Subject: Round foam-guard toy quadcopter, 100,000 a year

Hello,

We sell flying toys through supermarkets and online. For next season we need a saucer-shaped toy quadcopter with a foam guard, for beginners who fly in the living room and hit walls and furniture on every flight. Its blades must not touch what it runs into sideways.

It has to fit a box 280 mm square and 60 mm high inside, and weigh no more than 120 g ready to fly. It runs on one 3.7 V lithium cell, draws about 21 W in the hover and flies for 7 minutes (0.12 h). With the battery half empty it must still climb and roll.

The battery comes out for charging on our existing USB lead, whose plug has two flat blades, 0.6 mm thick, at 4 mm centres. A coin or key in a pocket must not short it. The battery must stay in when the craft drops 0.4 m onto carpet, feet first. Batteries and broken propellers are changed at home without tools.

What sells it: a camera in the nose that the user can set anywhere from straight ahead to straight down before take-off, a plume of water mist from the tail, lights along both sides, height hold, and sensing of obstacles in front, behind and to both sides.

It is sold as an electric toy, so EN 71-1 and EN 62115 apply. We need it at 13 US dollars ex works with its battery. Processes and suppliers are up to you.

Regards,
Product buying, toys

**Design reasoning**

**What has to be lifted**

I aim at 100 g. The pieces add up to about 105 g by estimate, and wires and water bring that to 109 g. To climb and roll I want thrust of at least 1.3 times the weight on a half-empty cell.

Hover at 21 W and 3.7 V is 5.7 A. For 0.12 h that takes 0.68 Ah, so I choose a 750 mAh cell.

A drop of 0.4 m ends at √(2 × 9.81 × 0.4) = 2.8 m/s. If carpet and arms give 10 mm together, the craft slows at 2.8²/(2 × 0.01) = 392 m/s². Each foot then takes 0.109 × 392/4 = 11 N. These are means; if the give is springy, the peaks are twice as high.

**Four ducts and a battery in one disc**

| Question | Option | Worked out | Result |
|---|---|---|---|
| Body | Hollow PP shell, 0.8 mm, with a foam rim | Faces and duct walls, 72,400 mm² × 0.8 mm × 0.9 g/cm³ = 52 g without the foam | Too heavy |
| | Solid bead foam | 285 cm³ × 30 g/l = 8.6 g | Chosen |
| Battery | Along the nose–tail line | The bay's corners push all four rotors out to about 70 mm | Rejected: two arms grow by 8 mm |
| | Along a diagonal | 63 mm between opposite ducts for a 55 mm pack | Chosen |
| Drive | Brushed motor, direct | 3 mN·m needs 4.1 A; the motor stalls at 4.4 A | No speed left |
| | Brushless motors | Four three-phase drivers | Against the price |
| | Brushed motor, geared | 1.9 A | Chosen |
| Camera | Servo | Mass, cost and a channel, for a view set before take-off | Rejected |
| | By hand, held by friction | Two O-rings | Chosen |

Two rotors stand 71.5 mm from the centre and leave the 63 mm for the pack. The other two come in to 61.5 mm, because the hull is narrower there. Propellers of 75 mm turn in 80 mm ducts, 22 mm deep, with 2.3 mm of tip gap at the waist. The outermost blade tip is at 71.5 + 37.5 = 109 mm, 16 mm inside the 125 mm rim.

Foam alone would tear at the edge, so hard arcs clip and screw together round it. They also house the lights.

**Turning a 75 mm propeller with a 7 mm motor**

| Per rotor | Needed | Given |
|---|---|---|
| Peak torque | 3 mN·m at 12,300 rpm | 3.7 V/5,027 rad/s = 0.74 mN·m/A; × 1.9 A × 31/13 = 3.3 mN·m; the speed then needs 3.9 V at the motor, so a fresh cell |
| Hover | 2 mN·m at 10,000 rpm | Within the above |
| Thrust bearing | 0.4 N | 0.12 MPa on the bush's face |

One spur stage does it: module 0.3, 13 and 31 teeth, 6.6 mm centres. The rotor shaft runs in two bronze bushes, one in the arm and one in the pod cover. A blocked motor draws 4.4 A; the controller cuts all four when one exceeds 2.5 A for 0.1 s.

The propeller's bore guides the shaft's spigot but grips only its last 1.9 mm. By estimate 22 N pulls it off, against 0.4 N of thrust.

**Carrying four arms across a foam body**

The feet stand on the motor caps, so landing loads bend the arms. A nylon frame in the foam has a stub under each arm, and pairs of 1.2 × 5 mm spars tie each stub to the opposite one. At the hull's edge 11 N × 32.7 mm = 360 N·mm meets a section of 2 × 1.2 × 5²/6 = 10 mm³. That is 36 MPa, near the limit of moist nylon, and 72 MPa at the peak, beyond it. Before release the spars must become thicker or their nylon glass-filled.

One screw holds each arm. Two keys, 8.9 mm apart with 0.05 mm of play a side, keep the rotor within 0.4 mm of its place.

**A pack that stays in, yet opens with a fingernail**

Four toes hook under one end of the bay and two latches hold the other. The 22 g pack pulls with 0.022 × 392 = 8.6 N in the drop, half of it on the latches. They let go at about 11 N by estimate, 8 N at worst. The peak puts 8.6 N on them, so their barbs need steeper backs that still yield to a nail. A 1.3 mm gap under the plug's collar takes a nail, and the bay's far wall leans 13° so that the pack can swing up.

The live contacts lie 1.4 mm inside slots 0.8 mm wide, which no coin enters, and a key's tooth only with its tip. The bare blades stand in the craft and are dead while the pack is out.

**Camera, mist and sensing**

The camera ball turns on two pins. A 1 mm O-ring on each is squeezed into about 0.8 mm, and stops end the travel at straight down and straight ahead. In the tail a wick feeds a bought piezo disc from a bonded tank. Four infrared emitters look out on four sides, and one domed receiver in the belly takes the echoes.

**Pieces at 100,000 a year**

| Pieces | Material | Process | What it asks of the shape |
|---|---|---|---|
| Disc | Foam (EPP, 30 g/l) | Steam moulding | Every hollow opens to belly or back |
| Rim arcs, housing, canopy, tail shells, lower nose shell, propellers | PP | Injection moulding | Walls of 0.7–0.8 mm; slots over hooks and ledges |
| Frame, arms, pod covers, caps, pack, upper nose shell, pinions | PA6 | Injection moulding | Windows that form the barbs |
| Rotor gears | Acetal | Injection moulding | Teeth in one half |
| Nozzle, tank, camera ball, nose plate, knob | ABS | Injection moulding | Faces to glue or weld |
| Rotor shafts | Stainless steel 304 | Cold heading | One collar |
| Filler plug | Silicone | Rubber moulding | Parts under its head |
| Board | FR4 | Etched, reflowed | All parts but the battery socket on one face |
| Tapes, felt, sponge, label | PET, felt, foam, card | Die cutting | Flat |

One arm, cover, cap and gear set serves all four corners; only the propeller's hand and the motor's sense change. Motors, bushes, cell, connectors, switch, light strips, camera, atomiser and 30 screws are bought.

**Wires**

Each motor's two leads run under the cap, down beside the motor and along the hollow arm to a socket on the board. Twelve wires to the tail and seven to the nose lie in open grooves 3 mm wide, under tape. The frame's floor has windows that pass every plug.

**Building and mending it**

1. Build the four drives aside, set the frame in the foam and screw the arms to its stubs.
2. Fit the side emitters and light strips, lay the harnesses and close the rim arcs. Tail and nose follow, their outer posts passing through lugs on the upper arcs.
3. Drop the harnesses' plugs through the frame's floor, tape the grooves and screw on the housing.
4. Screw the board in from the other side, plug in and close the canopy.
5. Swing in the pack, toes first.

To change an arm, take off canopy, board and housing, draw the motor's plug out through the frame's floor and undo one root screw.

**Check against the brief**

| Target | Verdict |
|---|---|
| 280 mm square, 60 mm high | Met: 250 mm and 52.4 mm |
| 120 g | To be tested; estimate 109 g without duct guards |
| 3.7 V, 21 W, 7 minutes | To be tested; takes 91 % of the cell, more with duct guards |
| Climb and roll on half a battery | To be tested; estimated thrust 148 g, 1.36 times the weight, less with duct guards |
| Blades guarded sideways | Met: 16 mm inside the rim |
| Pack stays in at 0.4 m | Not shown: 8.6 N at the peak against 8 N at worst; to be tested with steeper barbs |
| Charging plug | Pitch and thickness met: contacts at 4 mm, 0.6 mm blades in 0.8 mm slots. Open: the buyer must give blade width, length and polarity; to stop it going in reversed, the lead's plug needs a key off centre and the pack's key slot must move to match |
| No short in a pocket | Met: 1.4 mm deep in 0.8 mm slots |
| Propeller and pack without tools | To be tested; 22 N and 11 N, the latter more with steeper barbs |
| Camera range | Met: 90° |
| Side lights | Met: 125° of each side |
| Mist, height hold, obstacle sensing | To be tested |
| EN 71-1, EN 62115 | Missed: fingers can reach the blades, see below; the rest to be tested |
| 13 dollars | Not costed, so open until parts, moulds and assembly are priced; served by brushed motors, common drive parts, the hand-set camera and few slides in the moulds |

Trade-offs I accept, save the last, which stays open:

- The thrust margin is thin. Each 10 g/l of extra foam density adds 2.9 g, so density must be controlled.
- Fresh, dry nylon latches are stiffer and may crack as they bend, so the pack cases must take up moisture before use.
- The mist tank cannot be opened for repair.
- The range of the obstacle sensing is unknown. It must be measured on all four sides, and a second receiver added at the tail if echoes from behind are too weak.

Nor do I accept this: the ducts are open above and below, where a finger can reach the blades. Before release both mouths need guards that still let the propeller be changed by hand. The model still lacks these guards. Still to be worked out are gaps too narrow for a child's finger yet open enough for the air, a way for the lower guard round arm and motor, and a catch for the upper one that opens by hand but holds when the craft hits a wall. To keep thrust at 1.3 times the weight they may add 148/1.3 − 109 = 4.8 g in all, or 0.6 g for each of the eight, less if the spars grow heavier or the guards hinder the air, so weight, thrust on a half-empty cell and flight time must be measured with them on.

design.py (build123d, millimetres) builds the pieces and their assembly, and ends with product, the parts list, where each made piece names the folder of its shop programs. Its other words: bodies: what moves as one, the first standing still; joins: how the copies of a body hold; joints: a tree, each at 0 in the pose drawn; holds_by: the pair that keeps a setting, or hand, or load; stops: copies that meet at the end of a range; couples: gears, screws, belts and cables; cables: drawn only; order: each copy with the way it comes from, and how far; show: about six seconds of the product at work; yearly: how many are made in a year; spec: the ratings, loads, sizes and flows of such a product; turn: leaves its place by turning; drives: what moves each axis; balances: it walks, flies, swims or balances. Part 1 of 3:

FILE: design.py
"""Round foam-guard toy quadcopter, lying on its back: +x is the nose, +z the belly.

Heights count from the rim's seam toward the belly. "Lower" pieces are on the belly and "upper" ones on top in flight.
Upper shells are built with their own z away from the seam. The pieces of the hull are built along the battery bay.
"""
import functools
from math import acos, asin, cos, degrees, hypot, pi, radians, sin, sqrt, tan

from build123d import *


CUT, KEEP = Mode.SUBTRACT, Mode.INTERSECT
ON_BASE = (Align.CENTER, Align.CENTER, Align.MIN)
SIDES = (1, -1)
WALL, SKIN, THIN_SKIN = 1, 0.8, 0.7  # walls of ABS, of PP and nylon that carry a load, and of their covers
DRAFT, FINE_DRAFT = 1, 0.6
SEAM_Z = 23  # the rim's seam above the canopy's crown

# Thread-forming screws 1.4 mm and their bosses
SCREW_D, HEAD_D, HEAD_H, LONG_SCREW, SHORT_SCREW = 1.4, 2.7, 1.15, 5, 4
PILOT_D, CLEAR_D, WELL_D, CUP_D, POST_D, PILOT_DEPTH, CUP_FLOOR = 1.1, 1.5, 3.2, 4.8, 3.2, 4.8, 1

# Rotors: bearing from the nose, distance from the centre, bearing of one blade
LONG_ARM, SHORT_ARM = 71.5, 61.5
ROTORS = [(135, LONG_ARM, 174), (45, SHORT_ARM, 48), (-45, LONG_ARM, 42), (-135, SHORT_ARM, 6.5)]
DUCT_R, WAIST_R, WAIST_H, INLET_FLARE, BAY_TURN = 40, 39.8, -9, 1, -45

# Foam disc: a solid saucer of expanded polypropylene
BELLY, FOAM_R, RIM_SEAT, TONGUE_R = 9, 120, 6.8, 117.8
BACK, BACK_R, BACK_FOOT_R, DUCT_LIP_R, DUCT_FOOT_R, UPPER_SEAT = -13, 36, 110.5, 46, 52, 0.8
LAP, FOAM_SQUEEZE = 5.2, 0.4  # where the lower tail and nose shells bear on the foam's tongues
TONGUE = LAP + FOAM_SQUEEZE
FLAT_R, BAND_R, BAND_H, BAND_STEP, RING_LINE_R, LINE_W, LINE_DEPTH = 98, 110, 8.2, 0.6, 60, 1.4, 0.9
ROUNDEL_Y, ROUNDEL_LINE_R, ROUNDEL_R, ROUNDEL_BOSS_R, ROUNDEL_DEPTH, ROUNDEL_SINK, DOT_D = 82, 14.3, 10.5, 8.7, 1.5, 0.5, 0.8
PANEL, PANEL_H = [(-24, 95), (-32.5, 105.5), (-30, 112), (37, 112), (37, 110), (23.5, 95)], 7.7
RIM_LINE = [(31.5, 104), (38, 112)]
FACETS = [([(-18, 103), (-1.5, 103), (10, 118), (-25, 118)], 3.5), ([(-17, 103), (18, 103), (23.5, 118), (-24, 118)], 6)]  # corners, height at the rim
FACET_TOP, CHEEK_LINE, CHEEK_SINK = PANEL_H - 0.3, [(93.2, 10), (91.6, 20.5), (104, 31)], 0.6
# Marks of the mould's steam vents: on the belly, on the two facets, and round each duct from its outermost point
VENTS = [(-20, 86.5), (22, 86.5), (-37, 98), (39, 92), (56, 88), (73, 76), (86, 57.5), (93, 40), (86, 25), (76, 15), (-4, 53), (-2, 36.5), (5.5, 65), (-8, 65), (89, 71), (99.5, 55), (108, 35.5),
         (-22, -87), (21, -87), (-42.5, -92), (37.5, -94.5), (-62, -83.5), (-3.5, -64), (8.5, -65), (-71, -6.5), (-84, -5), (-83, -18), (-88, -34), (-88, -51), (89, -26), (95.5, -41),
         (-30, -109.5), (29, -109.5), (72, -88), (-90, -69)]
FACET_VENTS, DUCT_VENTS, DUCT_VENT_H, VENT_R, PIP_PITCH = [(-9, 110.5), (12.5, 110)], (-100, -60, -20, 20, 60, 100), 2, 1.2, 1.5
POCKET_U, POCKET_V = 28.1, 17.5  # room for the board
TAIL_GROOVE_Y, NOSE_GROOVE_Y, GROOVE_W, GROOVE_FLOOR = 3, -3.5, 3, 4.8
TAPE_W, TAPE_T, TAIL_TAPE_L, NOSE_TAPE_L, STICKER_D = 8.5, 0.15, 54, 27, 11
TAIL_TAPE_AT, TAIL_TAPE_TURN, NOSE_TAPE_X, STICKER_AT = (-61, 2.8), -4.5, 54.3, (4, -48.7)

# Rim arcs
DISC_R, ARC_IN_R, ARC_FROM, ARC_TO, ARC_BEND = 125, 117, 16.5, 150, 4.9
ARC_H = RIM_SEAT + SKIN
EARS, EAR_PITCH_R, EAR_R, UPPER_EAR_R, EAR_JOINT = (22.9, 66.6, 111.9, 146.5), 113.3, 4.6, 2.1, 4
HOOKS, SLOT_R, SLOT_W, SLOT_L = (23, 44, 67, 90, 112, 129.5, 146), 123.1, 1.15, 5.6
UPPER_IN_R, HOOK_W, BARB, LEDGE_H, HOOK_PLAY = 118, 4, 0.75, 2.6, 0.25
HOOK_CATCH = -LEDGE_H - HOOK_PLAY
STRIP_FROM, STRIP_TO, STRIP_LOW, STRIP_W, STRIP_T, STRIP_LAMPS = 19, 144, 2.7, 4, 0.3, 16
SIDE_EYE_AT, SIDE_EYE_R, SIDE_EYE_H, EYE_WINDOW_D = 83, 119, 1.15, 3.4
LUG_SEAT, LUG_EYE_D = 0.4, 6.4

# Hull: centre frame, lower housing and canopy
HULL_R, HULL_BACK, HULL_CORNER, HULL_FLANK, SHELF_V = 39.3, -21, (35.9, 22.5), (11, 31), 15.4
FLOOR, HULL_SEAM, SHELF, DECK = -2, 2, 3, 10
FLOOR_LOW, CEILING = FLOOR - SKIN, DECK - SKIN
SPAR_W, SPAR_LOW, SPAR_END, SPAR_APART, SPAR_BOW = 1.2, -7.8, -4.4, 2.55, 4.5
BAY_FROM, BAY_TO, BAY_V, END_WALL_H, SHELF_BEVEL, LIP_U, LIP_H = -22.7, 27, 14.5, 7.5, 3, 29.5, 1
BAY_LEAN, BAY_CHAMFER, NOTCH_W, NECK_BLEND = 13, 0.6, 4, 1
HULL_SCREWS = [(u, s * v) for u, v in ((-17, 20.5), (32, 20)) for s in SIDES]
HULL_JOINT, PAD_DEPTH = 7.2, 0.6
SWITCH_AT, SWITCH_BASE, SWITCH_TRAVEL, KNOB_L, KNOB_W, KNOB_PLAY = (19, -18), 3, 2, 2.9, 2.7, 0.3
SWITCH_L, SWITCH_W, SWITCH_H, LEVER_L, LEVER_W, LEVER_H, SWITCH_PITCH = 8.5, 3.7, 3.5, 2, 1.5, 2, 2.5
TAIL_ENTRY_V, NOSE_ENTRY, NOSE_DROP_U, DROP_U, DROP_V, WINDOW_V = -17.2, (29.2, 24.3), 21, 27.3, 16.3, 18  # wire ways
BOARD_FROM, BOARD_TO, BOARD_V, BOARD_T, BOARD_H, BOARD_HOLE_D = -26.5, 25.5, 14.8, 0.8, -8, 1.6
BOARD_CORNER, SOCKET_HOLE_D, AERIAL_HOLE_D = 2, 1.1, 0.6
BOARD_SCREWS, CANOPY_SCREWS = [(-22, -11.5), (22, 11.5)], [(-22, 11.5), (22, -11.5)]
MOTOR_SOCKETS = [(-19.5, 0), (0, 11.3), (21.5, 0), (0, -11.3)]
TAIL_SOCKET, NOSE_SOCKET, SWITCH_SOCKET, BAROMETER, AERIAL = (-11.2, -11.5), (13, 11.5), (14.5, -11.5), (7, -11.5), (-16.5, 12.5)
CANOPY_U, CANOPY_V, CANOPY_H, CANOPY_DOME_R, CANOPY_CROWN_R = 30.3, 20, 7, 14, 8
CANOPY_SEAT = BACK + FOAM_SQUEEZE

# Battery pack
PACK_TOP, PACK_GAP, NAIL_GAP, BASE_CHAMFER = 9.2, 0.3, 1.3, 0.4
LATCH_V, LATCH_W, LATCH_T, LATCH_BARB, LATCH_END, TOES, TOE_L = 10, 4, 1.6, 0.95, -0.9, (-12, -8, 8, 12), 1.2
LATCH_ROOT, LATCH_BACK = 7.2, 65  # height of the slits' ends; angle of the barb's back to the pull
PLUG_U, PLUG_L, PLUG_W, BLADE_V, SLOT_LENGTH, SLOT_WIDTH = -24.7, 3.2, 5.8, 2, 2.5, 0.8
BLADE_L, BLADE_T, BLADE_TOP, CONTACT_LOW, CONTACT_TOP, TAG_END, TAG_H, PLUG_SHOULDER = 1.6, 0.6, 8.2, 4.5, 7.6, -20.3, 5.5, 6.7
CELL_L, CELL_W, CELL_T, CELL_U = 42, 25, 8.5, 3
PACK_RIM, PLUG_LOW, LATCH_CREST = FLOOR + THIN_SKIN, SHELF + 0.1, HULL_SEAM - 0.4

# Arm and pod, about the rotor's axis with +x outward
ARM_TOP, ARM_W, ROOT_X, ROOT_R, ROOT_W, PIN_X, PIN_D, STUB_END = 3, 6.4, -35.5, 4.3, 7.6, -31.3, 1.4, -29
ARM_ROOF = ARM_TOP - SKIN
KEY_X, KEY_H, KEY_PLAY, KEY_CHAMFER = -38.7, 2.2, 0.05, 0.3
POD_R, POD_TAIL_R, TIP_X, TIP_R, BOSS_R, BOSS_TOP = 7.5, 6.1, 9.2, 2.1, 3, 6.4
SLEEVE_R, SLEEVE_TOP, CAP_SEAT, WINDOW_W, RACE_X, RACE_W, RAMP_X = 5.5, 15, 8.5, 2.8, -12.4, 4.2, -16.5
CAP_R, CAP_TOP, CAP_WINDOW_H, FOOT_R = 4.55, 26.6, 18, 3.1
CAP_CATCH, CAP_BARB, CAP_BARB_W, CAP_PLAY = 13.5, 0.5, 2, 0.2
CLIP_L, CLIP_T, CLIP_BARB, CLIP_SHIFT, CLIP_PLAY = 6, 1, 0.5, 1.4, 0.15
MOTOR_D, MOTOR_L, MOTOR_SHAFT_D, MOTOR_SHAFT_L, MOTOR_FACE = 7, 20, 1, 5, 3.4
PLUG_WAY_W = 3.6  # passes the motor's two-pole plug of 1.25 mm pitch, 4.25 x 3.2
MODULE, PINION_TEETH, GEAR_TEETH, SHIFT, BACKLASH = 0.3, 13, 31, 0.25, 0.1
MOTOR_X = -MODULE * (PINION_TEETH + GEAR_TEETH) / 2
PINION_LOW, PINION_W, GEAR_LOW, GEAR_W, GEAR_HUB_D, GEAR_RIM_D, SPOKES = -1.5, 3, -1.2, 2, 3.4, 6.4, 5
SHAFT_D, SHAFT_PLAY, SHAFT_TOP, SHAFT_END, SPIGOT_D, COLLAR_D, COLLAR_T, END_PLAY = 1.5, 0.05, 4.3, -12, 1.3, 2.4, 0.7, 0.4
BUSH_D, BUSH_L, BUSH_RELIEF_D, TOWER_D, TOWER_END, COVER_PLAY = 3, 1.5, 2.2, 4.8, -5.8, 0.03
PRESS, CRUSH, PINION_PRESS, GEAR_PRESS, PROP_PRESS, PROP_GRIP_L = 0.1, 0.2, 0.05, 0.04, 0.06, 1.9
PROP_R, HUB_D, HUB_FROM, HUB_TO, LEAD_EDGE_H = 37.5, 4.8, -6.5, -13.4, -11.8
BLADE_LEAD, BLADE_TIP, BLADE_WIDEST, BLADE_ROOT = (-2.1, -2.8), 3.1, (11, 8.9), (1.5, 1.2)
BLADE_TWIST = [(1, 30, 1.1), (12, 28, 0.95), (24, 21, 0.82), (39, 15, 0.75)]  # radius, pitch angle, greatest thickness
BLADE_EDGE, CAMBER = 0.4, 0.05

# Tail
TAIL_FRONT, TAIL_REAR, TAIL_CROWN, TAIL_FLAT, TAIL_TIP_H = -89.5, -111, 11, 29, 7.8
TAIL_EDGE = [(TAIL_FRONT, 10), (-91.8, 29), (-97.5, 48), (-101.1, 54.3), (-106.2, 59.8), (-111.2, 51), (-115.3, 41.7), (-112.1, 35.7), (TAIL_REAR, TAIL_FLAT)]
TAIL_SCREWS = [(x, s * y) for x, y in ((-104.2, 10.7), (-106.3, 40.2)) for s in SIDES]
TAIL_RIBS, RIB_W, RIB_H, BEAD_D, TAIL_JOINT, TAIL_RISE = [29.9 + 3.3 * k for k in range(9)], 1.1, 0.5, 1.6, 5, 1.5
JET_Y, JET_H, JET_R, JET_END_R, JET_L, JET_RING_X, JET_BANDS = 23.7, 7.9, 5.1, 4, 7.5, -104, (-109.2, -95.5)
BULGE_R, BULGE_END = 2.9, -102.6
NOZZLE_R, NOZZLE_END_R, NOZZLE_L, NOZZLE_FLUTES, LUG_Y, LUG_L = 11.4, 10.8, 11.4, 12, 12.5, 3
FLUTE_DEPTH, NOZZLE_BAND, LAMP_TUBE_L, LAMP_SEAT, JET_RELIEF = 0.4, 1, 9.7, 7.2, 0.45
TANK_R, TANK_MOUTH, TANK_L, TANK_NECK_R, TANK_NECK_L, TANK_FLANGE_R = 7.5, 6, 21, 8.1, 1.1, 8.8
FILLER_Z, FILLER_D, AIR_HOLE_Z, AIR_HOLE_D, TETHER_Z, TETHER_D, PULL_TAB_L = -6, 4, -10.3, 1, -13.6, 2, 5
MIST_GAP, WICK_D, WICK_L, WICK_SOCKET_H, FELT_L, FELT_W, FELT_T, FELT_SQUEEZE = 2, 5, 19, 6, 11.6, 3.4, 2.5, 0.7
TANK_FLOOR = TANK_MOUTH - TANK_L + WALL
TRAY_H, TANK_HOOD = 2.4, (9.7, 9.7, TAIL_REAR, -94.5)  # upper shells: the tray's height; a hood's radius, crown and ends

# Nose
NOSE_REAR, NOSE_FRONT, NOSE_SEAM, NOSE_CROWN, CHEEK_Y = 98.3, 110, 3, 9, 12
NOSE_EDGE = [(NOSE_REAR, CHEEK_Y), (100.4, 21.5), (105.5, 29.7), (110, 32), (115, 33.4), (117.1, 26), (118.6, 18.3), (112.6, 16.4), (NOSE_FRONT, CHEEK_Y - 1)]
NOSE_SCREWS, NOSE_RIBS = [(108.2, s * 21.3) for s in SIDES], [19.5 + 3.7 * k for k in range(4)]
BALL_X, BALL_R, BARREL_R, BARREL_Y, PIVOT_D, PIVOT_Y, LENS_D, BALL_FACE, TILT = 107.7, 7.6, 3.7, 11.2, 3, 14, 7.4, 7, 35
STOP_Y, STOP_T, STOP_R, FRONT_EYE_H, LEAD_ANGLE, NOSE_HOOD = 9, 2, 6.5, -7, 65, (15, 10, NOSE_REAR, NOSE_FRONT)
PLATE_FROM, PLATE_Y, PLATE_T, TAB_X, TAB_W, TAB_L, EYE_AT, EYE_D = 68, (-14.3, 10.1), 1, 83, 6.4, 6, (84, -0.3), 5.5
PEG_D, PEG_L, RADIO_L, RADIO_W, RADIO_AT = 2.4, 3, 22, 16, (83.5, -2, 1.8)
AIR_WAY_FROM, AIR_WAY_Y, GRILLE_FROM, GRILLE_Y, LOUVRES, LEAD_NOTCH_Y, EYE_DOME_H = 76.5, 6, 74, 8.5, 7, 4, 2.2
CAMERA_W, CAMERA_BACK, CAMERA_FRONT, CAMERA_RIB_X = 8, -1, 2, 2.9
EMITTER_D = 3  # T-1 lamp


# Plans and features that many pieces share
def polar(r, angle):
    return r * cos(radians(angle)), r * sin(radians(angle))


def rect(x0, x1, y0, y1, r=0):
    with BuildSketch() as plan:
        with Locations(((x0 + x1) / 2, (y0 + y1) / 2)):
            if r:
                RectangleRounded(abs(x1 - x0), abs(y1 - y0), r)
            else:
                Rectangle(abs(x1 - x0), abs(y1 - y0))
    return plan.sketch


def discs(d, *centres):
    with BuildSketch() as plan:
        with Locations(*(centres or [(0, 0)])):
            Circle(d / 2)
    return plan.sketch


def polygon(points):
    with BuildSketch() as plan:
        with BuildLine():
            Polyline(*points, close=True)
        make_face()
    return plan.sketch


def both_sides(plan):
    return [plan, plan.mirror(Plane.XZ)]


def drafted(plans, z0, z1, draft=DRAFT):
    """The plans raised from height z0 to z1; they narrow toward z1 by the draft."""
    faces = [f if f.normal_at().Z > 0 else -f for plan in (plans if isinstance(plans, list) else [plans]) for f in plan.faces()]
    solids = [extrude(f, amount=abs(z1 - z0), taper=draft, mode=Mode.PRIVATE).solid() for f in faces]
    return [(s if (s.center().Z > 0) == (z1 > z0) else s.mirror(Plane.XY)).moved(Pos(0, 0, z0)) for s in solids]


def raise_plan(plans, z0, z1, draft=DRAFT, mode=Mode.ADD):
    add(drafted(plans, z0, z1, draft), mode=mode)


def turned(profile):
    """A solid of revolution about z through (radius, height) points."""
    with BuildPart() as body:
        with BuildSketch(Plane.XZ):
            Polygon(*profile, align=None)
        revolve()
    return body.part


def along_x(d, x0, x1, y, z):
    return Solid.make_cylinder(d / 2, x1 - x0, Plane((x0, y, z), z_dir=(1, 0, 0)))


def along_y(d, y0, y1, x=0, z=0):
    return Solid.make_cylinder(d / 2, y1 - y0, Plane((x, y0, z), z_dir=(0, 1, 0)))


def screw_cups(places, joint, top):
    """Wells for screw heads, sunk from a shell's face at top to its joint with the post."""
    raise_plan(discs(CUP_D, *places), top - 0.3, joint, FINE_DRAFT)
    raise_plan(discs(WELL_D, *places), top + 1, joint + CUP_FLOOR, FINE_DRAFT, CUT)
    raise_plan(discs(CLEAR_D, *places), joint, joint + CUP_FLOOR, 0, CUT)


def screw_posts(places, foot, end):
    """Posts with pilot holes and a lead-in."""
    way = 1 if foot > end else -1
    raise_plan(discs(POST_D, *places), foot, end, FINE_DRAFT)
    raise_plan(discs(PILOT_D, *places), end, end + way * PILOT_DEPTH, FINE_DRAFT, CUT)
    raise_plan(discs(CLEAR_D, *places), end, end + way * 0.3, 35, CUT)


# Tail and nose bodies
def shell_plan(edge, inset=0):
    """A symmetric outline of four arcs a side."""
    with BuildSketch() as plan:
        with BuildLine():
            for s in SIDES:
                for k in range(0, len(edge) - 1, 2):
                    ThreePointArc(*[(x, s * y) for x, y in edge[k:k + 3]])
            for x, y in (edge[0], edge[-1]):
                Line((x, y), (x, -y))
        make_face()
        if inset:
            offset(amount=-inset, kind=Kind.INTERSECTION)
    return plan.sketch


def roof_sweep(edge, crown, flat, inset=0):
    """The arc in which a roof falls from its level middle to the rim arcs, in y and z."""
    return Edge.make_tangent_arc((flat, crown - inset), (1, 0), (edge[4][1] + 1, TAIL_TIP_H - inset))


def shell_body(edge, seam, crown, flat, inset=0):
    """An outline under a roof that is level in the middle and sweeps down to the rim arcs."""
    sweep = roof_sweep(edge, crown, flat, inset)
    tip, low, _ = sweep @ 1
    with BuildPart() as body:
        raise_plan(shell_plan(edge, inset), seam, crown + 1)
        with BuildSketch(Plane.YZ):
            with BuildLine():
                Polyline((-tip, low), (-tip, seam - 1), (tip, seam - 1), (tip, low))
                Line((-flat, crown - inset), (flat, crown - inset))
                add([sweep, sweep.mirror(Plane.YZ)])
            make_face()
        extrude(amount=DISC_R, both=True, mode=KEEP)
    return body.part


def shell_ribs(edge, seam, crown, flat, ribs, outward):
    """Round beads that run fore and aft over the roof, and the ribs that carry them on down the outer wall."""
    sweep = roof_sweep(edge, crown, flat)
    height = lambda y: sweep.arc_center.Y + sqrt(sweep.radius ** 2 - (y - flat) ** 2)
    with BuildPart() as beads:
        add([along_x(BEAD_D, -DISC_R, DISC_R, s * y, height(y) + RIB_H - BEAD_D / 2) for y in ribs for s in SIDES])
        raise_plan(shell_plan(edge, 0.15), seam, crown + 1, DRAFT, KEEP)
    with BuildPart() as posts:
        raise_plan([rect(outward * 80, outward * 130, s * y - RIB_W / 2, s * y + RIB_W / 2) for y in ribs if y > edge[6][1] + RIB_W for s in SIDES], seam, crown + 1, FINE_DRAFT)
        add(shell_body(edge, seam, crown, flat).moved(Pos(outward * RIB_H, 0, 0)), mode=KEEP)
    return [beads.part, posts.part]


def tray_body(edge, seam, hood, inset=0):
    """An outline under a low, flat roof with a barrel hood in its middle."""
    r, crown, x0, x1 = hood
    with BuildPart() as body:
        add(along_x(2 * (r - inset), x0 - 1, x1 + 1, 0, crown - r))
        raise_plan(rect(x0 + inset, x1 - inset, -r - 1, r + 1), seam, crown + 1, DRAFT, KEEP)
        raise_plan(discs(2 * DISC_R), seam, TRAY_H - inset, 0)
        raise_plan(shell_plan(edge, inset), seam, crown + 1, DRAFT, KEEP)
    return body.part


@functools.cache
def tail_tongue_plan():
    """Where the foam runs on between the tail shells."""
    with BuildSketch() as plan:
        Circle(TONGUE_R + 2.4)
        add(polygon([(-80, 70), (-120, 70), (-120, 47), (-113, 41), (TAIL_REAR + 2, 34), (TAIL_REAR + 2, -34), (-113, -41), (-120, -47), (-120, -70), (-80, -70)]), mode=KEEP)
    return plan.sketch


@functools.cache
def nose_tongue_plan():
    """Where the foam runs on between the nose shells."""
    with BuildSketch() as plan:
        Circle(TONGUE_R + 0.4)
        add(both_sides(polygon([(90, PIVOT_Y + 0.3), (108, PIVOT_Y + 0.3), (108, 22), (125, 22), (125, 40), (90, 40)])), mode=KEEP)
    return plan.sketch


# Hull outline
@functools.cache
def hull_plan(inset=0, ducts=True, shelf=True):
    half = [(HULL_BACK, SHELF_V), (HULL_BACK, HULL_FLANK[1]), HULL_FLANK, HULL_CORNER]
    half = [(-HULL_R, SHELF_V)] + half if shelf else half[1:]
    with BuildSketch() as plan:
        Polygon(*[(u, -v) for u, v in half], *half[::-1], align=None)
        fillet(plan.vertices().group_by(Axis.X)[-1], 3.5)
        if inset:
            offset(amount=-inset, kind=Kind.INTERSECTION)
        if ducts:
            add(discs(2 * (HULL_R + inset), (0, SHORT_ARM), (0, -SHORT_ARM)), mode=CUT)
            add(discs(2 * (HULL_R + inset), (LONG_ARM, 0), (-LONG_ARM, 0)), mode=CUT)
    return plan.sketch


def plate_plan(grow=0):
    with BuildSketch() as plan:
        add(rect(PLATE_FROM - grow, NOSE_REAR + 5, PLATE_Y[0] - grow, PLATE_Y[1] + grow, 2))
        with Locations((TAB_X, sum(PLATE_Y) / 2)):
            SlotOverall(PLATE_Y[1] - PLATE_Y[0] + 2 * (TAB_L + grow), TAB_W + 2 * grow, rotation=90)
        add(rect(NOSE_REAR - 0.1 + 5 * grow, DISC_R, -30, 30), mode=CUT)
    return plan.sketch


PEGS = [(TAB_X, PLATE_Y[0] - TAB_L / 2), (TAB_X, PLATE_Y[1] + TAB_L / 2)]
EAR_PLACES = [polar(EAR_PITCH_R, a) for a in EARS]


def ear_plan(r, inner=ARC_IN_R):
    """The four ears of one arc, blended into its inner edge."""
    with BuildSketch() as one:
        with Locations((EAR_PITCH_R, 0)):
            Circle(r)
        add(rect(EAR_PITCH_R, inner + 1, -r, r))
        for s in SIDES:
            add(rect(inner - 1.7, inner + 1, s * r, s * (r + 1.5)))
            add(discs(3, (inner - 1.7, s * (r + 1.5))), mode=CUT)
    return [one.sketch.rotate(Axis.Z, a) for a in EARS]


# Foam disc
ARM_PLACES = [Rot(0, 0, a - BAY_TURN) * Pos(r, 0) for a, r, _ in ROTORS]
ROUNDELS = [(0, s * ROUNDEL_Y) for s in SIDES]
EAR_HOLES = [(x, s * y) for x, y in EAR_PLACES for s in SIDES]
DUCTS = [Pos(*polar(r, a)) for a, r, _ in ROTORS]


def grown(plan, amount):
    with BuildSketch() as wider:
        add(plan)
        offset(amount=amount)
    return wider.sketch


def lug_plans(grow=0):
    """The lugs that carry an upper arc on from its end ears, with eyes round the posts of nose and tail."""
    ends = [(EARS[0], ARC_FROM + 1.5, NOSE_SCREWS[0]), (EARS[-1], ARC_TO - 1.5, TAIL_SCREWS[2])]
    corners = [[polar(EAR_PITCH_R, ear), polar(UPPER_IN_R, ear), polar(UPPER_IN_R + 0.2, end), post] for ear, end, post in ends]
    return [grown(polygon(lug), UPPER_EAR_R + 0.1 + grow) + discs(LUG_EYE_D + 2 * grow, lug[-1]) for lug in corners]


def lug_notches():
    """Where the lugs pass through the walls of an upper shell."""
    return drafted([plan for lug in lug_plans(0.2) for plan in both_sides(lug)], -NOSE_SEAM, TRAY_H - THIN_SKIN, 0)


BELLY_PROFILE = [(0, BELLY), (FLAT_R, BELLY), (BAND_R, BAND_H), (BAND_R, BAND_H - BAND_STEP), (ARC_IN_R - 0.1, ARC_H - 0.3)]


def belly_height(x, y):
    r = hypot(x, y)
    return next(z0 + (z1 - z0) * (r - r0) / (r1 - r0) for (r0, z0), (r1, z1) in zip(BELLY_PROFILE, BELLY_PROFILE[1:]) if r < r1)


def saucer():
    """The belly, the seats of the rim arcs and the conical back."""
    return turned([*BELLY_PROFILE, (ARC_IN_R - 0.1, RIM_SEAT), (FOAM_R + 0.1, RIM_SEAT), (FOAM_R, -UPPER_SEAT), (BACK_FOOT_R, -UPPER_SEAT), (BACK_R, BACK), (0, BACK)])


def duct_collars():
    """They carry the ducts up past the propellers where the back falls away."""
    with BuildPart() as collar:
        add(turned([(0, 0), (DUCT_FOOT_R, 0), (DUCT_LIP_R, BACK), (0, BACK)]))
        fillet(collar.edges().group_by(Axis.Z)[0], 2)
    with BuildPart() as collars:
        add([collar.part.moved(place) for place in DUCTS])
        raise_plan(discs(2 * UPPER_IN_R - 0.6), 0, BACK - 1, DRAFT, KEEP)
    return collars.part


def panel_line(corners):
    with BuildSketch() as plan:
        for (x0, y0), (x1, y1) in zip(corners, corners[1:]):
            SlotCenterPoint(((x0 + x1) / 2, (y0 + y1) / 2), (x1, y1), LINE_W)
    return plan.sketch


def panel_lines():
    """The grooves and shallow panels that are sunk into the belly."""
    def groove(r, top):
        return turned([(r - LINE_W / 2, top + 0.1), (r - 0.15, top - LINE_DEPTH), (r + 0.15, top - LINE_DEPTH), (r + LINE_W / 2, top + 0.1)])

    with BuildPart() as roundel:
        add(groove(ROUNDEL_LINE_R, BELLY))
        raise_plan(rect(-6.5, 6.5, 0, DISC_R), 0, BELLY + 1, 0, CUT)
    cheek = polygon([*CHEEK_LINE, (CHEEK_LINE[-1][0], CHEEK_LINE[0][1])])
    side = [roundel.part.moved(Pos(0, ROUNDEL_Y)), *drafted(panel_line(CHEEK_LINE), BELLY + 0.05, BELLY - 1.4, 20), *drafted(cheek, BELLY + 0.05, BELLY - CHEEK_SINK),
            *drafted(polygon(PANEL) - discs(2 * FLAT_R), BELLY + 0.05, PANEL_H, 30), *drafted(panel_line(RIM_LINE), BAND_H, RIM_SEAT + 0.1, 15)]
    return [*side, *[cut.mirror(Plane.XZ) for cut in side], groove(RING_LINE_R, BELLY), groove(BAND_R + 0.3, BAND_H)]


def facet_height(facet, y):
    corners, floor = facet
    near, far = corners[0][1], corners[-1][1]
    return FACET_TOP + (floor - FACET_TOP) * (y - near) / (far - near)


def facets():
    """Faces that slope from the panels down to the rim."""
    wedges = []
    for corners, floor in FACETS:
        near, far = corners[0][1], corners[-1][1]
        with BuildPart() as wedge:
            raise_plan(polygon(corners) & discs(2 * ARC_IN_R + 1), BELLY + 1, floor - 1.5, 5)
            split(bisect_by=Plane((0, near, FACET_TOP), z_dir=(0, FACET_TOP - floor, far - near)))
        wedges += [wedge.part, wedge.part.mirror(Plane.XZ)]
    return wedges


def rebate_plans(grow):
    return [shell_plan(TAIL_EDGE, -grow), rect(-130, TAIL_REAR + 2, -46, 46), shell_plan(NOSE_EDGE, -grow), rect(NOSE_FRONT - 2, 130, -25, 25)]


def side_eye_plans(grow=0):
    return both_sides(rect(SIDE_EYE_R - 1.1 - grow, DISC_R, -2.05 - grow, 2.05 + grow).rotate(Axis.Z, SIDE_EYE_AT))


def grille_plan(grow=0):
    return rect(GRILLE_FROM - grow, NOSE_REAR + 3, RADIO_AT[1] - GRILLE_Y - grow, RADIO_AT[1] + GRILLE_Y + grow, 2)


def troughs():
    """Plan and floor of the two wire grooves and the radio board's pocket."""
    x, y, floor = RADIO_AT
    return [(rect(TANK_HOOD[3] - 2, -24, TAIL_GROOVE_Y - GROOVE_W / 2, TAIL_GROOVE_Y + GROOVE_W / 2), GROOVE_FLOOR),
            (rect(34, PLATE_FROM + 6, NOSE_GROOVE_Y - GROOVE_W / 2, NOSE_GROOVE_Y + GROOVE_W / 2), GROOVE_FLOOR),
            (rect(x - RADIO_L / 2 - 0.5, NOSE_REAR + 1, y - RADIO_W / 2 - 0.5, y + RADIO_W / 2 + 0.5, 1), floor)]


def back_hollows():
    """All that is let into the foam from its back: the board's pocket, the radio's air way, the seats of the upper shells, ears and lugs, and the outline of the tongues."""
    below, y = BACK - 1, RADIO_AT[1]
    symmetric = lambda half: polygon([*half, *[(x, -y) for x, y in half[::-1]]])
    seats = [*rebate_plans(0.6), *[plan for ear in ear_plan(UPPER_EAR_R + 0.6, UPPER_IN_R) for plan in both_sides(ear)]]
    wire_gaps = [polygon([(-90, 46), (-140, 46), polar(160, ARC_TO - 3), polar(90, ARC_TO - 3)]), polygon([(90, 0), (160, 0), polar(160, ARC_FROM + 0.5), polar(90, ARC_FROM + 0.5)])]
    tank_room = symmetric([(-130, 44), (-114, 42), (-111.2, 36.5), (TAIL_REAR + 1, 29), (TAIL_REAR + 1, 13.5), (-101, 13.5), (-101, TANK_R + 1), (TANK_HOOD[3] - 0.5, TANK_R + 1)])
    camera_room = symmetric([(NOSE_REAR - 0.4, PIVOT_Y + 0.7), (109, PIVOT_Y + 0.7), (111.5, 18), (117, 20), (130, 20)])
    return [*drafted(rect(-POCKET_U, POCKET_U, -POCKET_V, POCKET_V, 3).rotate(Axis.Z, BAY_TURN), below, FLOOR_LOW, FINE_DRAFT),
            *drafted(rect(AIR_WAY_FROM, NOSE_REAR + 2, y - AIR_WAY_Y, y + AIR_WAY_Y, 1), below, RADIO_AT[2], FINE_DRAFT), *drafted(grille_plan(0.5), below, -TRAY_H),
            *drafted(seats, below, -UPPER_SEAT), *drafted([plan for lug in lug_plans(0.5) for plan in both_sides(lug)], below, -LUG_SEAT),
            *drafted([tank_room, camera_room], -TRAY_H - 2, TONGUE + 0.1),
            *drafted([plan - discs(2 * TONGUE_R) for gap in wire_gaps for plan in both_sides(gap)], -UPPER_SEAT - 0.1, BELLY, 0)]


def belly_hollows():
    """All that is let deep into the foam from the belly: ducts, the hull's seat with notches for its spars, troughs, facets, and the rebates of tail and nose."""
    bay, above = Rot(0, 0, BAY_TURN), BELLY + 1
    duct = turned([(0, WAIST_H), (WAIST_R, WAIST_H), (DUCT_R, BELLY), (DUCT_R, above), (0, above)])
    notches = [bay * place * rect(-HULL_R - 5.5, ROOT_X, -SPAR_BOW - 1, SPAR_BOW + 1) for place in ARM_PLACES]
    return [*[duct.moved(place) for place in DUCTS], *drafted(bay * hull_plan(-0.4, ducts=False), above, FLOOR_LOW), *drafted(notches, FLOOR, SPAR_LOW - 0.3),
            *[solid for plan, floor in troughs() for solid in drafted(plan, above, floor)], *facets(), *drafted(rebate_plans(0.4), above, TONGUE)]


def pip(place):
    return Solid.make_cone(DOT_D / 2 + 0.1, DOT_D / 2 - 0.06, 0.6, Plane.XY.offset(-0.4)).moved(place)


def vent_marks():
    """The pips that the mould's steam vents leave: rosettes of five, and a grid of twelve in each roundel."""
    rosette = [polar(VENT_R, 72 * k) for k in range(5)]
    grid = [(i * PIP_PITCH, j * PIP_PITCH) for i in (-1.5, -0.5, 0.5, 1.5) for j in (-1.5, -0.5, 0.5, 1.5) if abs(i) + abs(j) < 3]
    places = [Pos(x + dx, y + dy, BELLY - ROUNDEL_SINK) for x, y in ROUNDELS for dx, dy in grid]
    places += [Pos(x + dx, y + dy, belly_height(x + dx, y + dy)) for x, y in VENTS for dx, dy in rosette]
    places += [Pos(x + dx, s * (y + dy), facet_height(facet, y + dy)) for facet, (x, y) in zip(FACETS, FACET_VENTS) for s in SIDES for dx, dy in rosette]
    places += [duct * Rot(0, 0, a + turn) * Pos(DUCT_R - 0.05, dy, DUCT_VENT_H + dx) * Rot(0, -90, 0) for duct, (a, _, _) in zip(DUCTS, ROTORS) for turn in DUCT_VENTS for dx, dy in rosette]
    return [pip(place) for place in places]


@functools.cache
def make_foam_disc():
    above = BELLY + 1
    with BuildPart() as foam:
        add(saucer())
        add(duct_collars())
        # Panel lines, the two roundels and the deep hollows
        for cut in panel_lines() + belly_hollows() + back_hollows():
            add(cut, mode=CUT)
        raise_plan(discs(2 * ROUNDEL_R, *ROUNDELS), BELLY, BELLY - ROUNDEL_DEPTH, 15, CUT)
        raise_plan(discs(2 * ROUNDEL_BOSS_R, *ROUNDELS), BELLY - ROUNDEL_DEPTH, BELLY - ROUNDEL_SINK, 15)
        add([turned([(0, BACK), (WAIST_R + INLET_FLARE, BACK), (WAIST_R, WAIST_H), (0, WAIST_H)]).moved(place) for place in DUCTS], mode=CUT)  # flared inlets
        # Nose plate and its pegs
        raise_plan(plate_plan(0.2), above, BELLY - PLATE_T, 0, CUT)
        raise_plan(discs(PEG_D, *PEGS), BELLY, BELLY - PLATE_T - PEG_L - 0.5, FINE_DRAFT, CUT)
        # Ears of the rim arcs, posts of arcs, tail and nose, seats of the side emitters
        raise_plan([p for ear in ear_plan(EAR_R + 0.15) for p in both_sides(ear)], above, RIM_SEAT, 0, CUT)
        raise_plan(discs(CUP_D + 0.3, *EAR_HOLES), EAR_JOINT - 0.5, RIM_SEAT, DRAFT, CUT)
        raise_plan(discs(POST_D + 0.4, *EAR_HOLES), -UPPER_SEAT, EAR_JOINT, DRAFT, CUT)
        raise_plan(discs(POST_D + 0.2, *TAIL_SCREWS[2:], *NOSE_SCREWS), -UPPER_SEAT, TONGUE, DRAFT, CUT)
        raise_plan(side_eye_plans(), -UPPER_SEAT - 0.1, SIDE_EYE_H + 1.9, DRAFT, CUT)
        add(vent_marks())
    return foam.part


# Rim arcs
def arc_section(seat, bend, inset, inner):
    """The rim's section, solid, from radius inner outward; seat is where it lies on the foam, bend the radius of its edge."""
    r, top = DISC_R - inset, seat + SKIN - inset
    with BuildSketch(Plane.XZ) as section:
        with BuildLine():
            knee = (r - 0.05, top - bend + inset)
            Polyline(knee, (r, 0), (inner, 0), (inner, top), (DISC_R - bend - 0.1, top))
            TangentArc((DISC_R - bend - 0.1, top), knee, tangent=(1, 0))
        make_face()
    return section.sketch


def arc_shell(seat, bend, inner, ear_r):
    """What the lower and upper arcs share: the curved channel with its end walls, and the ears."""
    with BuildPart() as shell:
        revolve(arc_section(seat, bend, 0, inner).rotate(Axis.Z, ARC_FROM), revolution_arc=ARC_TO - ARC_FROM)
        revolve(arc_section(seat, bend, SKIN, ARC_IN_R - 1).rotate(Axis.Z, ARC_FROM + 0.4), revolution_arc=ARC_TO - ARC_FROM - 0.8, mode=CUT)
        raise_plan(discs(2 * FOAM_R + 0.8), 0, seat, DRAFT, CUT)
        raise_plan(ear_plan(ear_r, inner), seat, seat + SKIN, 0)
    return shell.part


def slot_plans(width=SLOT_W):
    return [rect(SLOT_R, SLOT_R + width, -SLOT_L / 2, SLOT_L / 2).rotate(Axis.Z, a) for a in HOOKS]


def barb_slots():
    """The slots through an upper arc, which leave its hooks' barbs standing."""
    return drafted(slot_plans(WALL), UPPER_SEAT + SKIN, HOOK_CATCH)


def eye_window(height):
    """The opening on the rim's seam through which a side emitter shines."""
    r, x0, x1 = EYE_WINDOW_D / 2, DISC_R - SKIN - 0.4, DISC_R + 1
    return [solid.rotate(Axis.Z, SIDE_EYE_AT) for solid in (along_x(2 * r, x0, x1, 0, height), *drafted(rect(x0, x1, -r, r), height - 2, height, 0))]


@functools.cache
def make_lower_arc_a():
    with BuildPart() as arc:
        add(arc_shell(RIM_SEAT, ARC_BEND, ARC_IN_R, EAR_R))
        screw_cups(EAR_PLACES, EAR_JOINT, ARC_H)
        raise_plan([rect(SLOT_R + 0.2, DISC_R - 0.4, -HOOK_W / 2, HOOK_W / 2).rotate(Axis.Z, a) for a in HOOKS], 0, LEDGE_H, 0)  # ledges for the hooks
        raise_plan(slot_plans(), ARC_H, LEDGE_H, DRAFT, CUT)
        add(eye_window(SIDE_EYE_H), mode=CUT)
    return arc.part


def make_lower_arc_b():
    with BuildPart() as arc:
        add(mirror(make_lower_arc_a(), Plane.XZ, mode=Mode.PRIVATE))
    return arc.part


@functools.cache
def make_upper_arc_a():
    root, catch, tip = UPPER_SEAT + 0.3, HOOK_CATCH, HOOK_CATCH - 1.5
    with BuildPart() as hook:
        with BuildSketch(Plane.XZ):
            Polygon((SLOT_R - SKIN - 0.05, root), (SLOT_R - SKIN + 0.05, tip), (SLOT_R + 0.1, tip), (SLOT_R + BARB, catch - 0.3), (SLOT_R + BARB, root), align=None)
        extrude(amount=HOOK_W, both=True)
        raise_plan(rect(FOAM_R, DISC_R, -HOOK_W / 2, HOOK_W / 2), root, tip, DRAFT, KEEP)
    with BuildPart() as arc:
        add(arc_shell(UPPER_SEAT, WALL, UPPER_IN_R, UPPER_EAR_R))
        raise_plan(lug_plans(), LUG_SEAT, UPPER_SEAT + SKIN, 0)
        raise_plan(discs(POST_D + 0.1, NOSE_SCREWS[0], TAIL_SCREWS[2]), LUG_SEAT, UPPER_SEAT + SKIN, 0, CUT)
        screw_posts(EAR_PLACES, UPPER_SEAT, -EAR_JOINT)
        add([hook.part.rotate(Axis.Z, a) for a in HOOKS])
        add(barb_slots(), mode=CUT)
        add(eye_window(-SIDE_EYE_H), mode=CUT)
    return arc.part


def make_upper_arc_b():
    with BuildPart() as arc:
        add(mirror(make_upper_arc_a(), Plane.XZ, mode=Mode.PRIVATE))
    return arc.part


# Hull
def root_plans(inset, end):
    """The arm's root: its neck, the bulge round the screw, and the beam as far as end."""
    return [rect(-HULL_R - 1, ROOT_X, inset - ROOT_W / 2, ROOT_W / 2 - inset), discs(2 * (ROOT_R - inset), (ROOT_X, 0)), rect(ROOT_X, end, inset - ARM_W / 2, ARM_W / 2 - inset)]


def neck_blends():
    """The fillets between a stub's neck and the hull."""
    y = ROOT_W / 2 + NECK_BLEND
    x = -sqrt((HULL_R - NECK_BLEND) ** 2 - y ** 2)
    return both_sides(polygon([(x, 0), (x, y), (x * 1.04, y * 1.04), (-HULL_R - 1, 0)]) - discs(2 * NECK_BLEND, (x, y)))


def root_key(x, width):
    """A rib across a stub, from x outward, that fills the channel of an arm of that width and keeps it from slewing about its screw."""
    half = width / 2 - WALL - KEY_PLAY
    with BuildPart() as key:
        raise_plan(rect(x, x + SKIN, -half, half), FLOOR, FLOOR + KEY_H)
        chamfer(key.edges().group_by(Axis.Z)[-1].filter_by(Axis.X), KEY_CHAMFER)
    return key.part


def floor_windows():
    """Ways through the frame's floor for the battery socket and for every harness with its plug on, and others that save weight."""
    bays = [rect(a * 4.5, a * 19.5, b * 6, b * (WINDOW_V if a == b else 13.2), 2) for a in SIDES for b in SIDES]
    drops = [rect(NOSE_DROP_U - 5, NOSE_DROP_U + 3, BOARD_V - 0.4, WINDOW_V, 1), rect(SWITCH_AT[0] - 3, SWITCH_AT[0] + 3, -BOARD_V - 0.2, -WINDOW_V - 0.8, 1)]
    motors = [rect(-28.9, PLUG_U + 2.3, -3.8, 3.8, 0.5), rect(24, 29.6, -2.5, 2.5, 1), *both_sides(rect(-1.9, 1.9, 12, WINDOW_V, 0.5))]
    return [*bays, *drops, *motors, *[rect(u0, u1, -2.8, 2.8, 1.5) for u0, u1 in ((-19, -4.5), (4.5, 21.5))], polygon([(17, 21.5), (28, 19.5), (28, 23), (20, 25)])]


def spars():
    """Two pairs of ribs that tie each stub to the opposite one; the long pair bows round the battery socket."""
    tip, root = LONG_ARM + STUB_END, LONG_ARM - HULL_R
    line = [(s * u, v) for s in SIDES for u, v in ((tip, SPAR_APART), (LONG_ARM + ROOT_X + 2, SPAR_APART), (root, SPAR_APART + 0.6), (BAY_TO, SPAR_BOW))[::s]]
    long = polygon([(u, v + SPAR_W / 2) for u, v in line] + [(u, v - SPAR_W / 2) for u, v in line[::-1]])
    short = [rect(s * SPAR_APART - SPAR_W / 2, s * SPAR_APART + SPAR_W / 2, -SHORT_ARM - STUB_END, SHORT_ARM + STUB_END) for s in SIDES]
    taper = turned([(0, SPAR_END), (-STUB_END, SPAR_END), (-ROOT_X + 1, SPAR_LOW - 0.1), (0, SPAR_LOW - 0.1)])
    with BuildPart() as ribs:
        raise_plan(both_sides(long), FLOOR_LOW, SPAR_LOW, FINE_DRAFT)
        raise_plan(short, FLOOR_LOW, SPAR_LOW, FINE_DRAFT)
        add([taper.moved(place) for place in ARM_PLACES], mode=CUT)
    return ribs.part

def make_centre_frame():
    u, v = SWITCH_AT
    with BuildPart() as stub:  # lies under an arm's root
        raise_plan([*root_plans(0, STUB_END), *neck_blends()], FLOOR_LOW, FLOOR, 0)
        raise_plan(discs(POST_D, (ROOT_X, 0)), FLOOR, ARM_ROOF - CUP_FLOOR, FINE_DRAFT)
        raise_plan(discs(PIN_D, (PIN_X, 0)), FLOOR, ARM_ROOF + 0.2, FINE_DRAFT)
        raise_plan(discs(PIN_D - 0.1, (PIN_X, 0)), ARM_ROOF + 0.2, ARM_ROOF + 0.5, 30)
        add([root_key(KEY_X, ROOT_W), root_key(STUB_END - SKIN, ARM_W)])
        raise_plan(discs(PILOT_D, (ROOT_X, 0)), FLOOR_LOW, ARM_ROOF, 0, CUT)
    with BuildPart() as bevel:  # the sloping edge of the shelf
        raise_plan(rect(-HULL_R, -27, -SHELF_V + 0.05, SHELF_V - 0.05), FLOOR - 0.5, SHELF, 0)
        add(turned([(HULL_R + 0.1, FLOOR - 0.5), (HULL_R + SHELF_BEVEL, FLOOR - 0.5), (HULL_R + SHELF_BEVEL - 0.1, SHELF), (HULL_R + 0.1, SHELF - 2)]).moved(Pos(-LONG_ARM, 0)), mode=KEEP)
        raise_plan(rect(-HULL_R, -27, -ROOT_R, ROOT_R), FLOOR - 1, SHELF, 0, CUT)
    with BuildPart() as frame:
        raise_plan(hull_plan(), HULL_SEAM, FLOOR_LOW)
        raise_plan(hull_plan(SKIN), HULL_SEAM, FLOOR, DRAFT, CUT)
        raise_plan([rect(-HULL_R, -30, s * ROOT_R, s * 20) & discs(2 * HULL_R + 4, (-LONG_ARM, 0)) for s in SIDES], SHELF - 2, SHELF, 0, CUT)
        add(bevel.part)
        raise_plan([place * rect(-HULL_R - 1.5, -HULL_R + 1, -2.8, 2.8) for place in ARM_PLACES], HULL_SEAM, FLOOR, DRAFT, CUT)  # wire notches
        add([stub.part.moved(place) for place in ARM_PLACES])
        add(spars())
        screw_posts(HULL_SCREWS, FLOOR, HULL_JOINT)
        raise_plan(discs(POST_D + 0.2, *BOARD_SCREWS, *CANOPY_SCREWS), FLOOR_LOW, BOARD_H)
        raise_plan(discs(PILOT_D, *BOARD_SCREWS, *CANOPY_SCREWS), BOARD_H, FLOOR_LOW + 0.1, FINE_DRAFT, CUT)
        # Cradle of the switch
        raise_plan([rect(u + s * 3.5, u + s * 5.7, v - 1.5, v + 1.5) for s in SIDES], FLOOR, SWITCH_BASE, FINE_DRAFT)
        raise_plan([rect(u + s * (SWITCH_L / 2 + 0.1), u + s * 5.6, v - 1.4, v + 1.4) for s in SIDES], SWITCH_BASE, SWITCH_BASE + 2.5, FINE_DRAFT)
        raise_plan(floor_windows(), FLOOR_LOW, FLOOR, 0, CUT)
    return frame.part


def housing_notches():
    """Where the tail and nose harnesses enter the hull."""
    return [rect(HULL_BACK - 1, HULL_BACK + 1.5, TAIL_ENTRY_V - 2.2, TAIL_ENTRY_V + 1.6), Pos(*NOSE_ENTRY) * rect(-2.5, 2.5, -1.6, 1.6).rotate(Axis.Z, -BAY_TURN)]


def pad_plans(grow=0):
    """The shallow pads round the housing's screws."""
    pads = [rect(HULL_BACK - 6, -14 + grow, 8, 23.3 + grow, 4.5) - rect(-40, 0, 0, BAY_V + 0.5), rect(28.5 - grow, 44, BAY_V + 0.7 - grow, 30, 4)]
    return [p for pad in pads for p in both_sides(pad)]


def bay_room(grow, top):
    """The battery bay, whose far wall leans out so that the pack can swing up about its toes."""
    with BuildPart() as room:
        raise_plan(rect(BAY_FROM, HULL_R, -BAY_V - grow, BAY_V + grow), top, HULL_SEAM, FINE_DRAFT)
        split(bisect_by=Plane((BAY_TO + grow, 0, HULL_SEAM), z_dir=(-1, 0, tan(radians(BAY_LEAN)))))
    return room.part


def make_lower_housing():
    u, v = SWITCH_AT
    stroke = KNOB_L / 2 + SWITCH_TRAVEL / 2 + KNOB_PLAY + 0.1
    with BuildSketch() as shelf:
        add(rect(-HULL_R, BAY_FROM, -SHELF_V, SHELF_V))
        add(discs(2 * (HULL_R + SHELF_BEVEL), (-LONG_ARM, 0)), mode=CUT)
        add(rect(-HULL_R, BAY_FROM, 0.1 - ROOT_R, ROOT_R - 0.1))
        add(discs(2 * HULL_R, (-LONG_ARM, 0)), mode=CUT)
    with BuildPart() as hollow:
        raise_plan(hull_plan(SKIN, shelf=False), HULL_SEAM, CEILING)
        raise_plan(pad_plans(SKIN), CEILING - PAD_DEPTH, CEILING, 0, CUT)
    with BuildPart() as housing:
        raise_plan(hull_plan(shelf=False), HULL_SEAM, DECK)
        add(hollow.part, mode=CUT)
        # Battery bay, with its low end wall and the shelf beyond it
        add(bay_room(SKIN, CEILING) & drafted(rect(HULL_BACK + 0.5, HULL_R, -HULL_R, HULL_R), HULL_SEAM, CEILING, 0)[0])
        raise_plan(rect(BAY_FROM - WALL, HULL_BACK + 0.6, -SHELF_V, SHELF_V), HULL_SEAM, END_WALL_H, FINE_DRAFT)
        raise_plan(shelf.sketch, HULL_SEAM, SHELF, 0)
        add(bay_room(0, DECK), mode=CUT)
        raise_plan(rect(BAY_FROM - 2, LIP_U - 0.4, -BAY_V - BAY_CHAMFER, BAY_V + BAY_CHAMFER), DECK, DECK - BAY_CHAMFER - 0.1, 45, CUT)
        raise_plan(rect(BAY_FROM - WALL / 2, 0, -BAY_V, BAY_V), END_WALL_H, END_WALL_H - WALL, 30, CUT)
        raise_plan([rect(BAY_FROM - 2, BAY_FROM + 1, s * LATCH_V - NOTCH_W / 2, s * LATCH_V + NOTCH_W / 2) for s in SIDES], DECK, SHELF, DRAFT, CUT)
        raise_plan(rect(PLUG_U - 2.4, BAY_FROM + 1, -4.2, 4.2), DECK, HULL_SEAM, DRAFT, CUT)
        raise_plan(rect(LIP_U, HULL_R, -BAY_V - 0.5, BAY_V + 0.5) & hull_plan(0.2, shelf=False), DECK, DECK + LIP_H, 0)
        # Screws in their pads, window of the knob, wire notches
        raise_plan(pad_plans(), DECK - PAD_DEPTH, DECK, 0, CUT)
        screw_cups(HULL_SCREWS, HULL_JOINT, DECK - PAD_DEPTH)
        raise_plan(rect(u - stroke, u + stroke, v - KNOB_W / 2 - KNOB_PLAY, v + KNOB_W / 2 + KNOB_PLAY), CEILING, DECK, 0, CUT)
        raise_plan(housing_notches(), HULL_SEAM, CEILING - PAD_DEPTH, DRAFT, CUT)
    return housing.part


def make_slide_knob():  # z = 0 on the switch's body
    base = CEILING - KNOB_PLAY - SWITCH_BASE - SWITCH_H
    with BuildPart() as knob:
        raise_plan(rect(-4, 4, -1.9, 1.9), 0.1, base)
        raise_plan(rect(-KNOB_L / 2, KNOB_L / 2, -KNOB_W / 2, KNOB_W / 2), base, base + 1.4)
        raise_plan([rect(x - 0.25, x + 0.25, -1.25, 1.25) for x in (-1, 0, 1)], base + 1.4, base + 1.7, 10)  # grip
        raise_plan(rect(-LEVER_L / 2 - 0.08, LEVER_L / 2 + 0.08, -LEVER_W / 2 - 0.08, LEVER_W / 2 + 0.08), 0, LEVER_H, 0, CUT)
    return knob.part


def canopy_body(inset):
    top = SEAM_Z + CANOPY_SEAT
    with BuildPart() as body:
        raise_plan(rect(inset - CANOPY_U, CANOPY_U - inset, inset - CANOPY_V, CANOPY_V - inset, 7 - inset), 0, CANOPY_H - inset, 8)
        fillet(body.edges().group_by(Axis.Z)[-1], 4 - inset)
        with BuildSketch(Plane.XZ):
            with BuildLine():
                Polyline((CANOPY_DOME_R - inset, CANOPY_H - 1 - inset), (0, CANOPY_H - 1 - inset), (0, top - inset), (CANOPY_CROWN_R - inset, top - inset))
                TangentArc((CANOPY_CROWN_R - inset, top - inset), (CANOPY_DOME_R - inset, CANOPY_H - 1 - inset), tangent=(1, 0))
            make_face()
        revolve()
    return body.part


CANOPY_JOINT = CANOPY_SEAT - BOARD_H + BOARD_T


def make_canopy():  # its rim is drawn into the foam, which it clamps against the frame
    places = [(u, -v) for u, v in CANOPY_SCREWS]
    with BuildPart() as canopy:
        add(canopy_body(0))
        add(canopy_body(THIN_SKIN), mode=CUT)
        screw_cups(places, CANOPY_JOINT, CANOPY_H)
    return canopy.part


def make_flight_board():
    with BuildPart() as board:
        raise_plan(rect(BOARD_FROM, BOARD_TO, -BOARD_V, BOARD_V, BOARD_CORNER), 0, BOARD_T, 0)
        raise_plan(discs(BOARD_HOLE_D, *[(u, -v) for u, v in BOARD_SCREWS + CANOPY_SCREWS]), 0, BOARD_T, 0, CUT)
        raise_plan(discs(SOCKET_HOLE_D, *[(PLUG_U, s * BLADE_V) for s in SIDES]), 0, BOARD_T, 0, CUT)
    return board.part


def make_barometer_sponge():
    with BuildPart() as sponge:
        raise_plan(rect(-2.2, 2.2, -2.2, 2.2, 0.8), 0, 4, 0)
    return sponge.part


# Battery pack
def pack_plan(inset):
    gap = PACK_GAP + inset
    return rect(BAY_FROM + gap, BAY_TO - gap, gap - BAY_V, BAY_V - gap, max(1 - inset, 0.3))


PACK_END = Pos(BAY_FROM + PACK_GAP, 0) * Rot(0, 0, 180)  # at the plug; +x points out of the pack


def latch_plans(y0, y1, inner=-LATCH_T - 0.3, outer=LATCH_BARB + 0.2):
    """A strip through the end wall at each of the two latches, from y0 to y1 beside its middle."""
    return [PACK_END * rect(inner, outer, s * LATCH_V + y0, s * LATCH_V + y1) for s in SIDES]


def pack_slits():
    """They free the latches."""
    return [plan for s in SIDES for plan in latch_plans(s * LATCH_W / 2, s * (LATCH_W / 2 + 1))]


def make_pack_case():
    x, far, collar = BAY_FROM + PACK_GAP, BAY_TO - PACK_GAP, SHELF + NAIL_GAP
    back_rise = (LATCH_BARB + 0.3) / tan(radians(LATCH_BACK))
    with BuildPart() as barbs:  # a gentle lead-in, and a steep back that holds the pack in a hard landing and yields to a nail
        with BuildSketch(*[Plane.XZ.offset(s * LATCH_V) for s in SIDES]):
            Polygon((-0.3, LATCH_END), (0, LATCH_END), (LATCH_BARB, LATCH_CREST - 0.3), (LATCH_BARB, LATCH_CREST), (-0.3, LATCH_CREST + back_rise), align=None)
        extrude(amount=NOTCH_W / 2 - 0.4, both=True)
    with BuildPart() as case:
        raise_plan(pack_plan(0), PACK_RIM, PACK_TOP, FINE_DRAFT)
        raise_plan(rect(PLUG_U - PLUG_L / 2 - WALL, x + 0.5, -PLUG_W / 2 - WALL, PLUG_W / 2 + WALL), collar, PACK_TOP, FINE_DRAFT)  # collar of the plug; a nail goes under it
        raise_plan([rect(far - 0.5, far + TOE_L, v - SKIN / 2, v + SKIN / 2) for v in TOES], PACK_RIM, HULL_SEAM - 0.1, FINE_DRAFT)  # toes, hooked under the bay's far wall
        raise_plan(pack_plan(THIN_SKIN), PACK_RIM, PACK_TOP - THIN_SKIN, FINE_DRAFT, CUT)
        raise_plan(rect(PLUG_U - PLUG_L / 2 - 0.08, PLUG_U + PLUG_L / 2 + 0.08, -PLUG_W / 2 - 0.08, PLUG_W / 2 + 0.08), collar, PACK_TOP, FINE_DRAFT, CUT)
        raise_plan(rect(PLUG_U, x + 1.2, -PLUG_W / 2 + 0.2, PLUG_W / 2 - 0.2), PACK_RIM, PLUG_SHOULDER, FINE_DRAFT, CUT)  # window whose top stops the plug's tail
        # Latches, each on a lintel from the collar to the side wall that keeps its root from turning
        lintels = [pack_plan(THIN_SKIN / 2) & (PACK_END * rect(-LATCH_T, 0, s * (PLUG_W / 2 + WALL), s * BAY_V)) for s in SIDES]
        raise_plan(lintels, PACK_TOP - THIN_SKIN, LATCH_ROOT, FINE_DRAFT)
        raise_plan(latch_plans(-LATCH_W / 2 - 0.5, LATCH_W / 2 + 0.5, -LATCH_T, -0.3), PACK_TOP - THIN_SKIN, LATCH_END, FINE_DRAFT)
        raise_plan(pack_slits(), PACK_RIM, LATCH_ROOT, FINE_DRAFT, CUT)
        raise_plan(latch_plans(-LATCH_W / 2 - 0.5, LATCH_W / 2 + 0.5), PACK_RIM, LATCH_END, 0, CUT)
        add(barbs.part.moved(PACK_END))
    return case.part


def make_pack_base():
    x, side = BAY_FROM + PACK_GAP, BAY_V - PACK_GAP - THIN_SKIN - 0.05
    with BuildPart() as base:
        raise_plan(pack_plan(0), FLOOR, PACK_RIM, 0)
        chamfer(base.edges().group_by(Axis.Z)[0], BASE_CHAMFER)
        raise_plan([rect(u - 3, u + 3, s * side, s * (side - THIN_SKIN)) for u in (BAY_FROM + 4.1, BAY_TO - 4.1) for s in SIDES], PACK_RIM, PACK_RIM + 1, 0)  # locating ribs
        raise_plan(rect(x, x + SKIN, -PLUG_W / 2 + 0.3, PLUG_W / 2 - 0.3), PACK_RIM, PLUG_LOW - 0.05, FINE_DRAFT)  # shuts the case's window and backs the plug
    return base.part


def make_cell():
    with BuildPart() as cell:
        Box(CELL_L, CELL_W, CELL_T, align=ON_BASE)
        fillet(cell.edges().filter_by(Axis.X), 1.5)
        raise_plan(rect(-CELL_L / 2 - 2, -CELL_L / 2, -7, 7), 2, 6, 0)  # protection board
    return cell.part


def pole_plans(u0, u1, width):
    """A strip at each of the two poles, from u0 to u1 beside their middle."""
    return [rect(PLUG_U + u0, PLUG_U + u1, s * BLADE_V - width / 2, s * BLADE_V + width / 2) for s in SIDES]
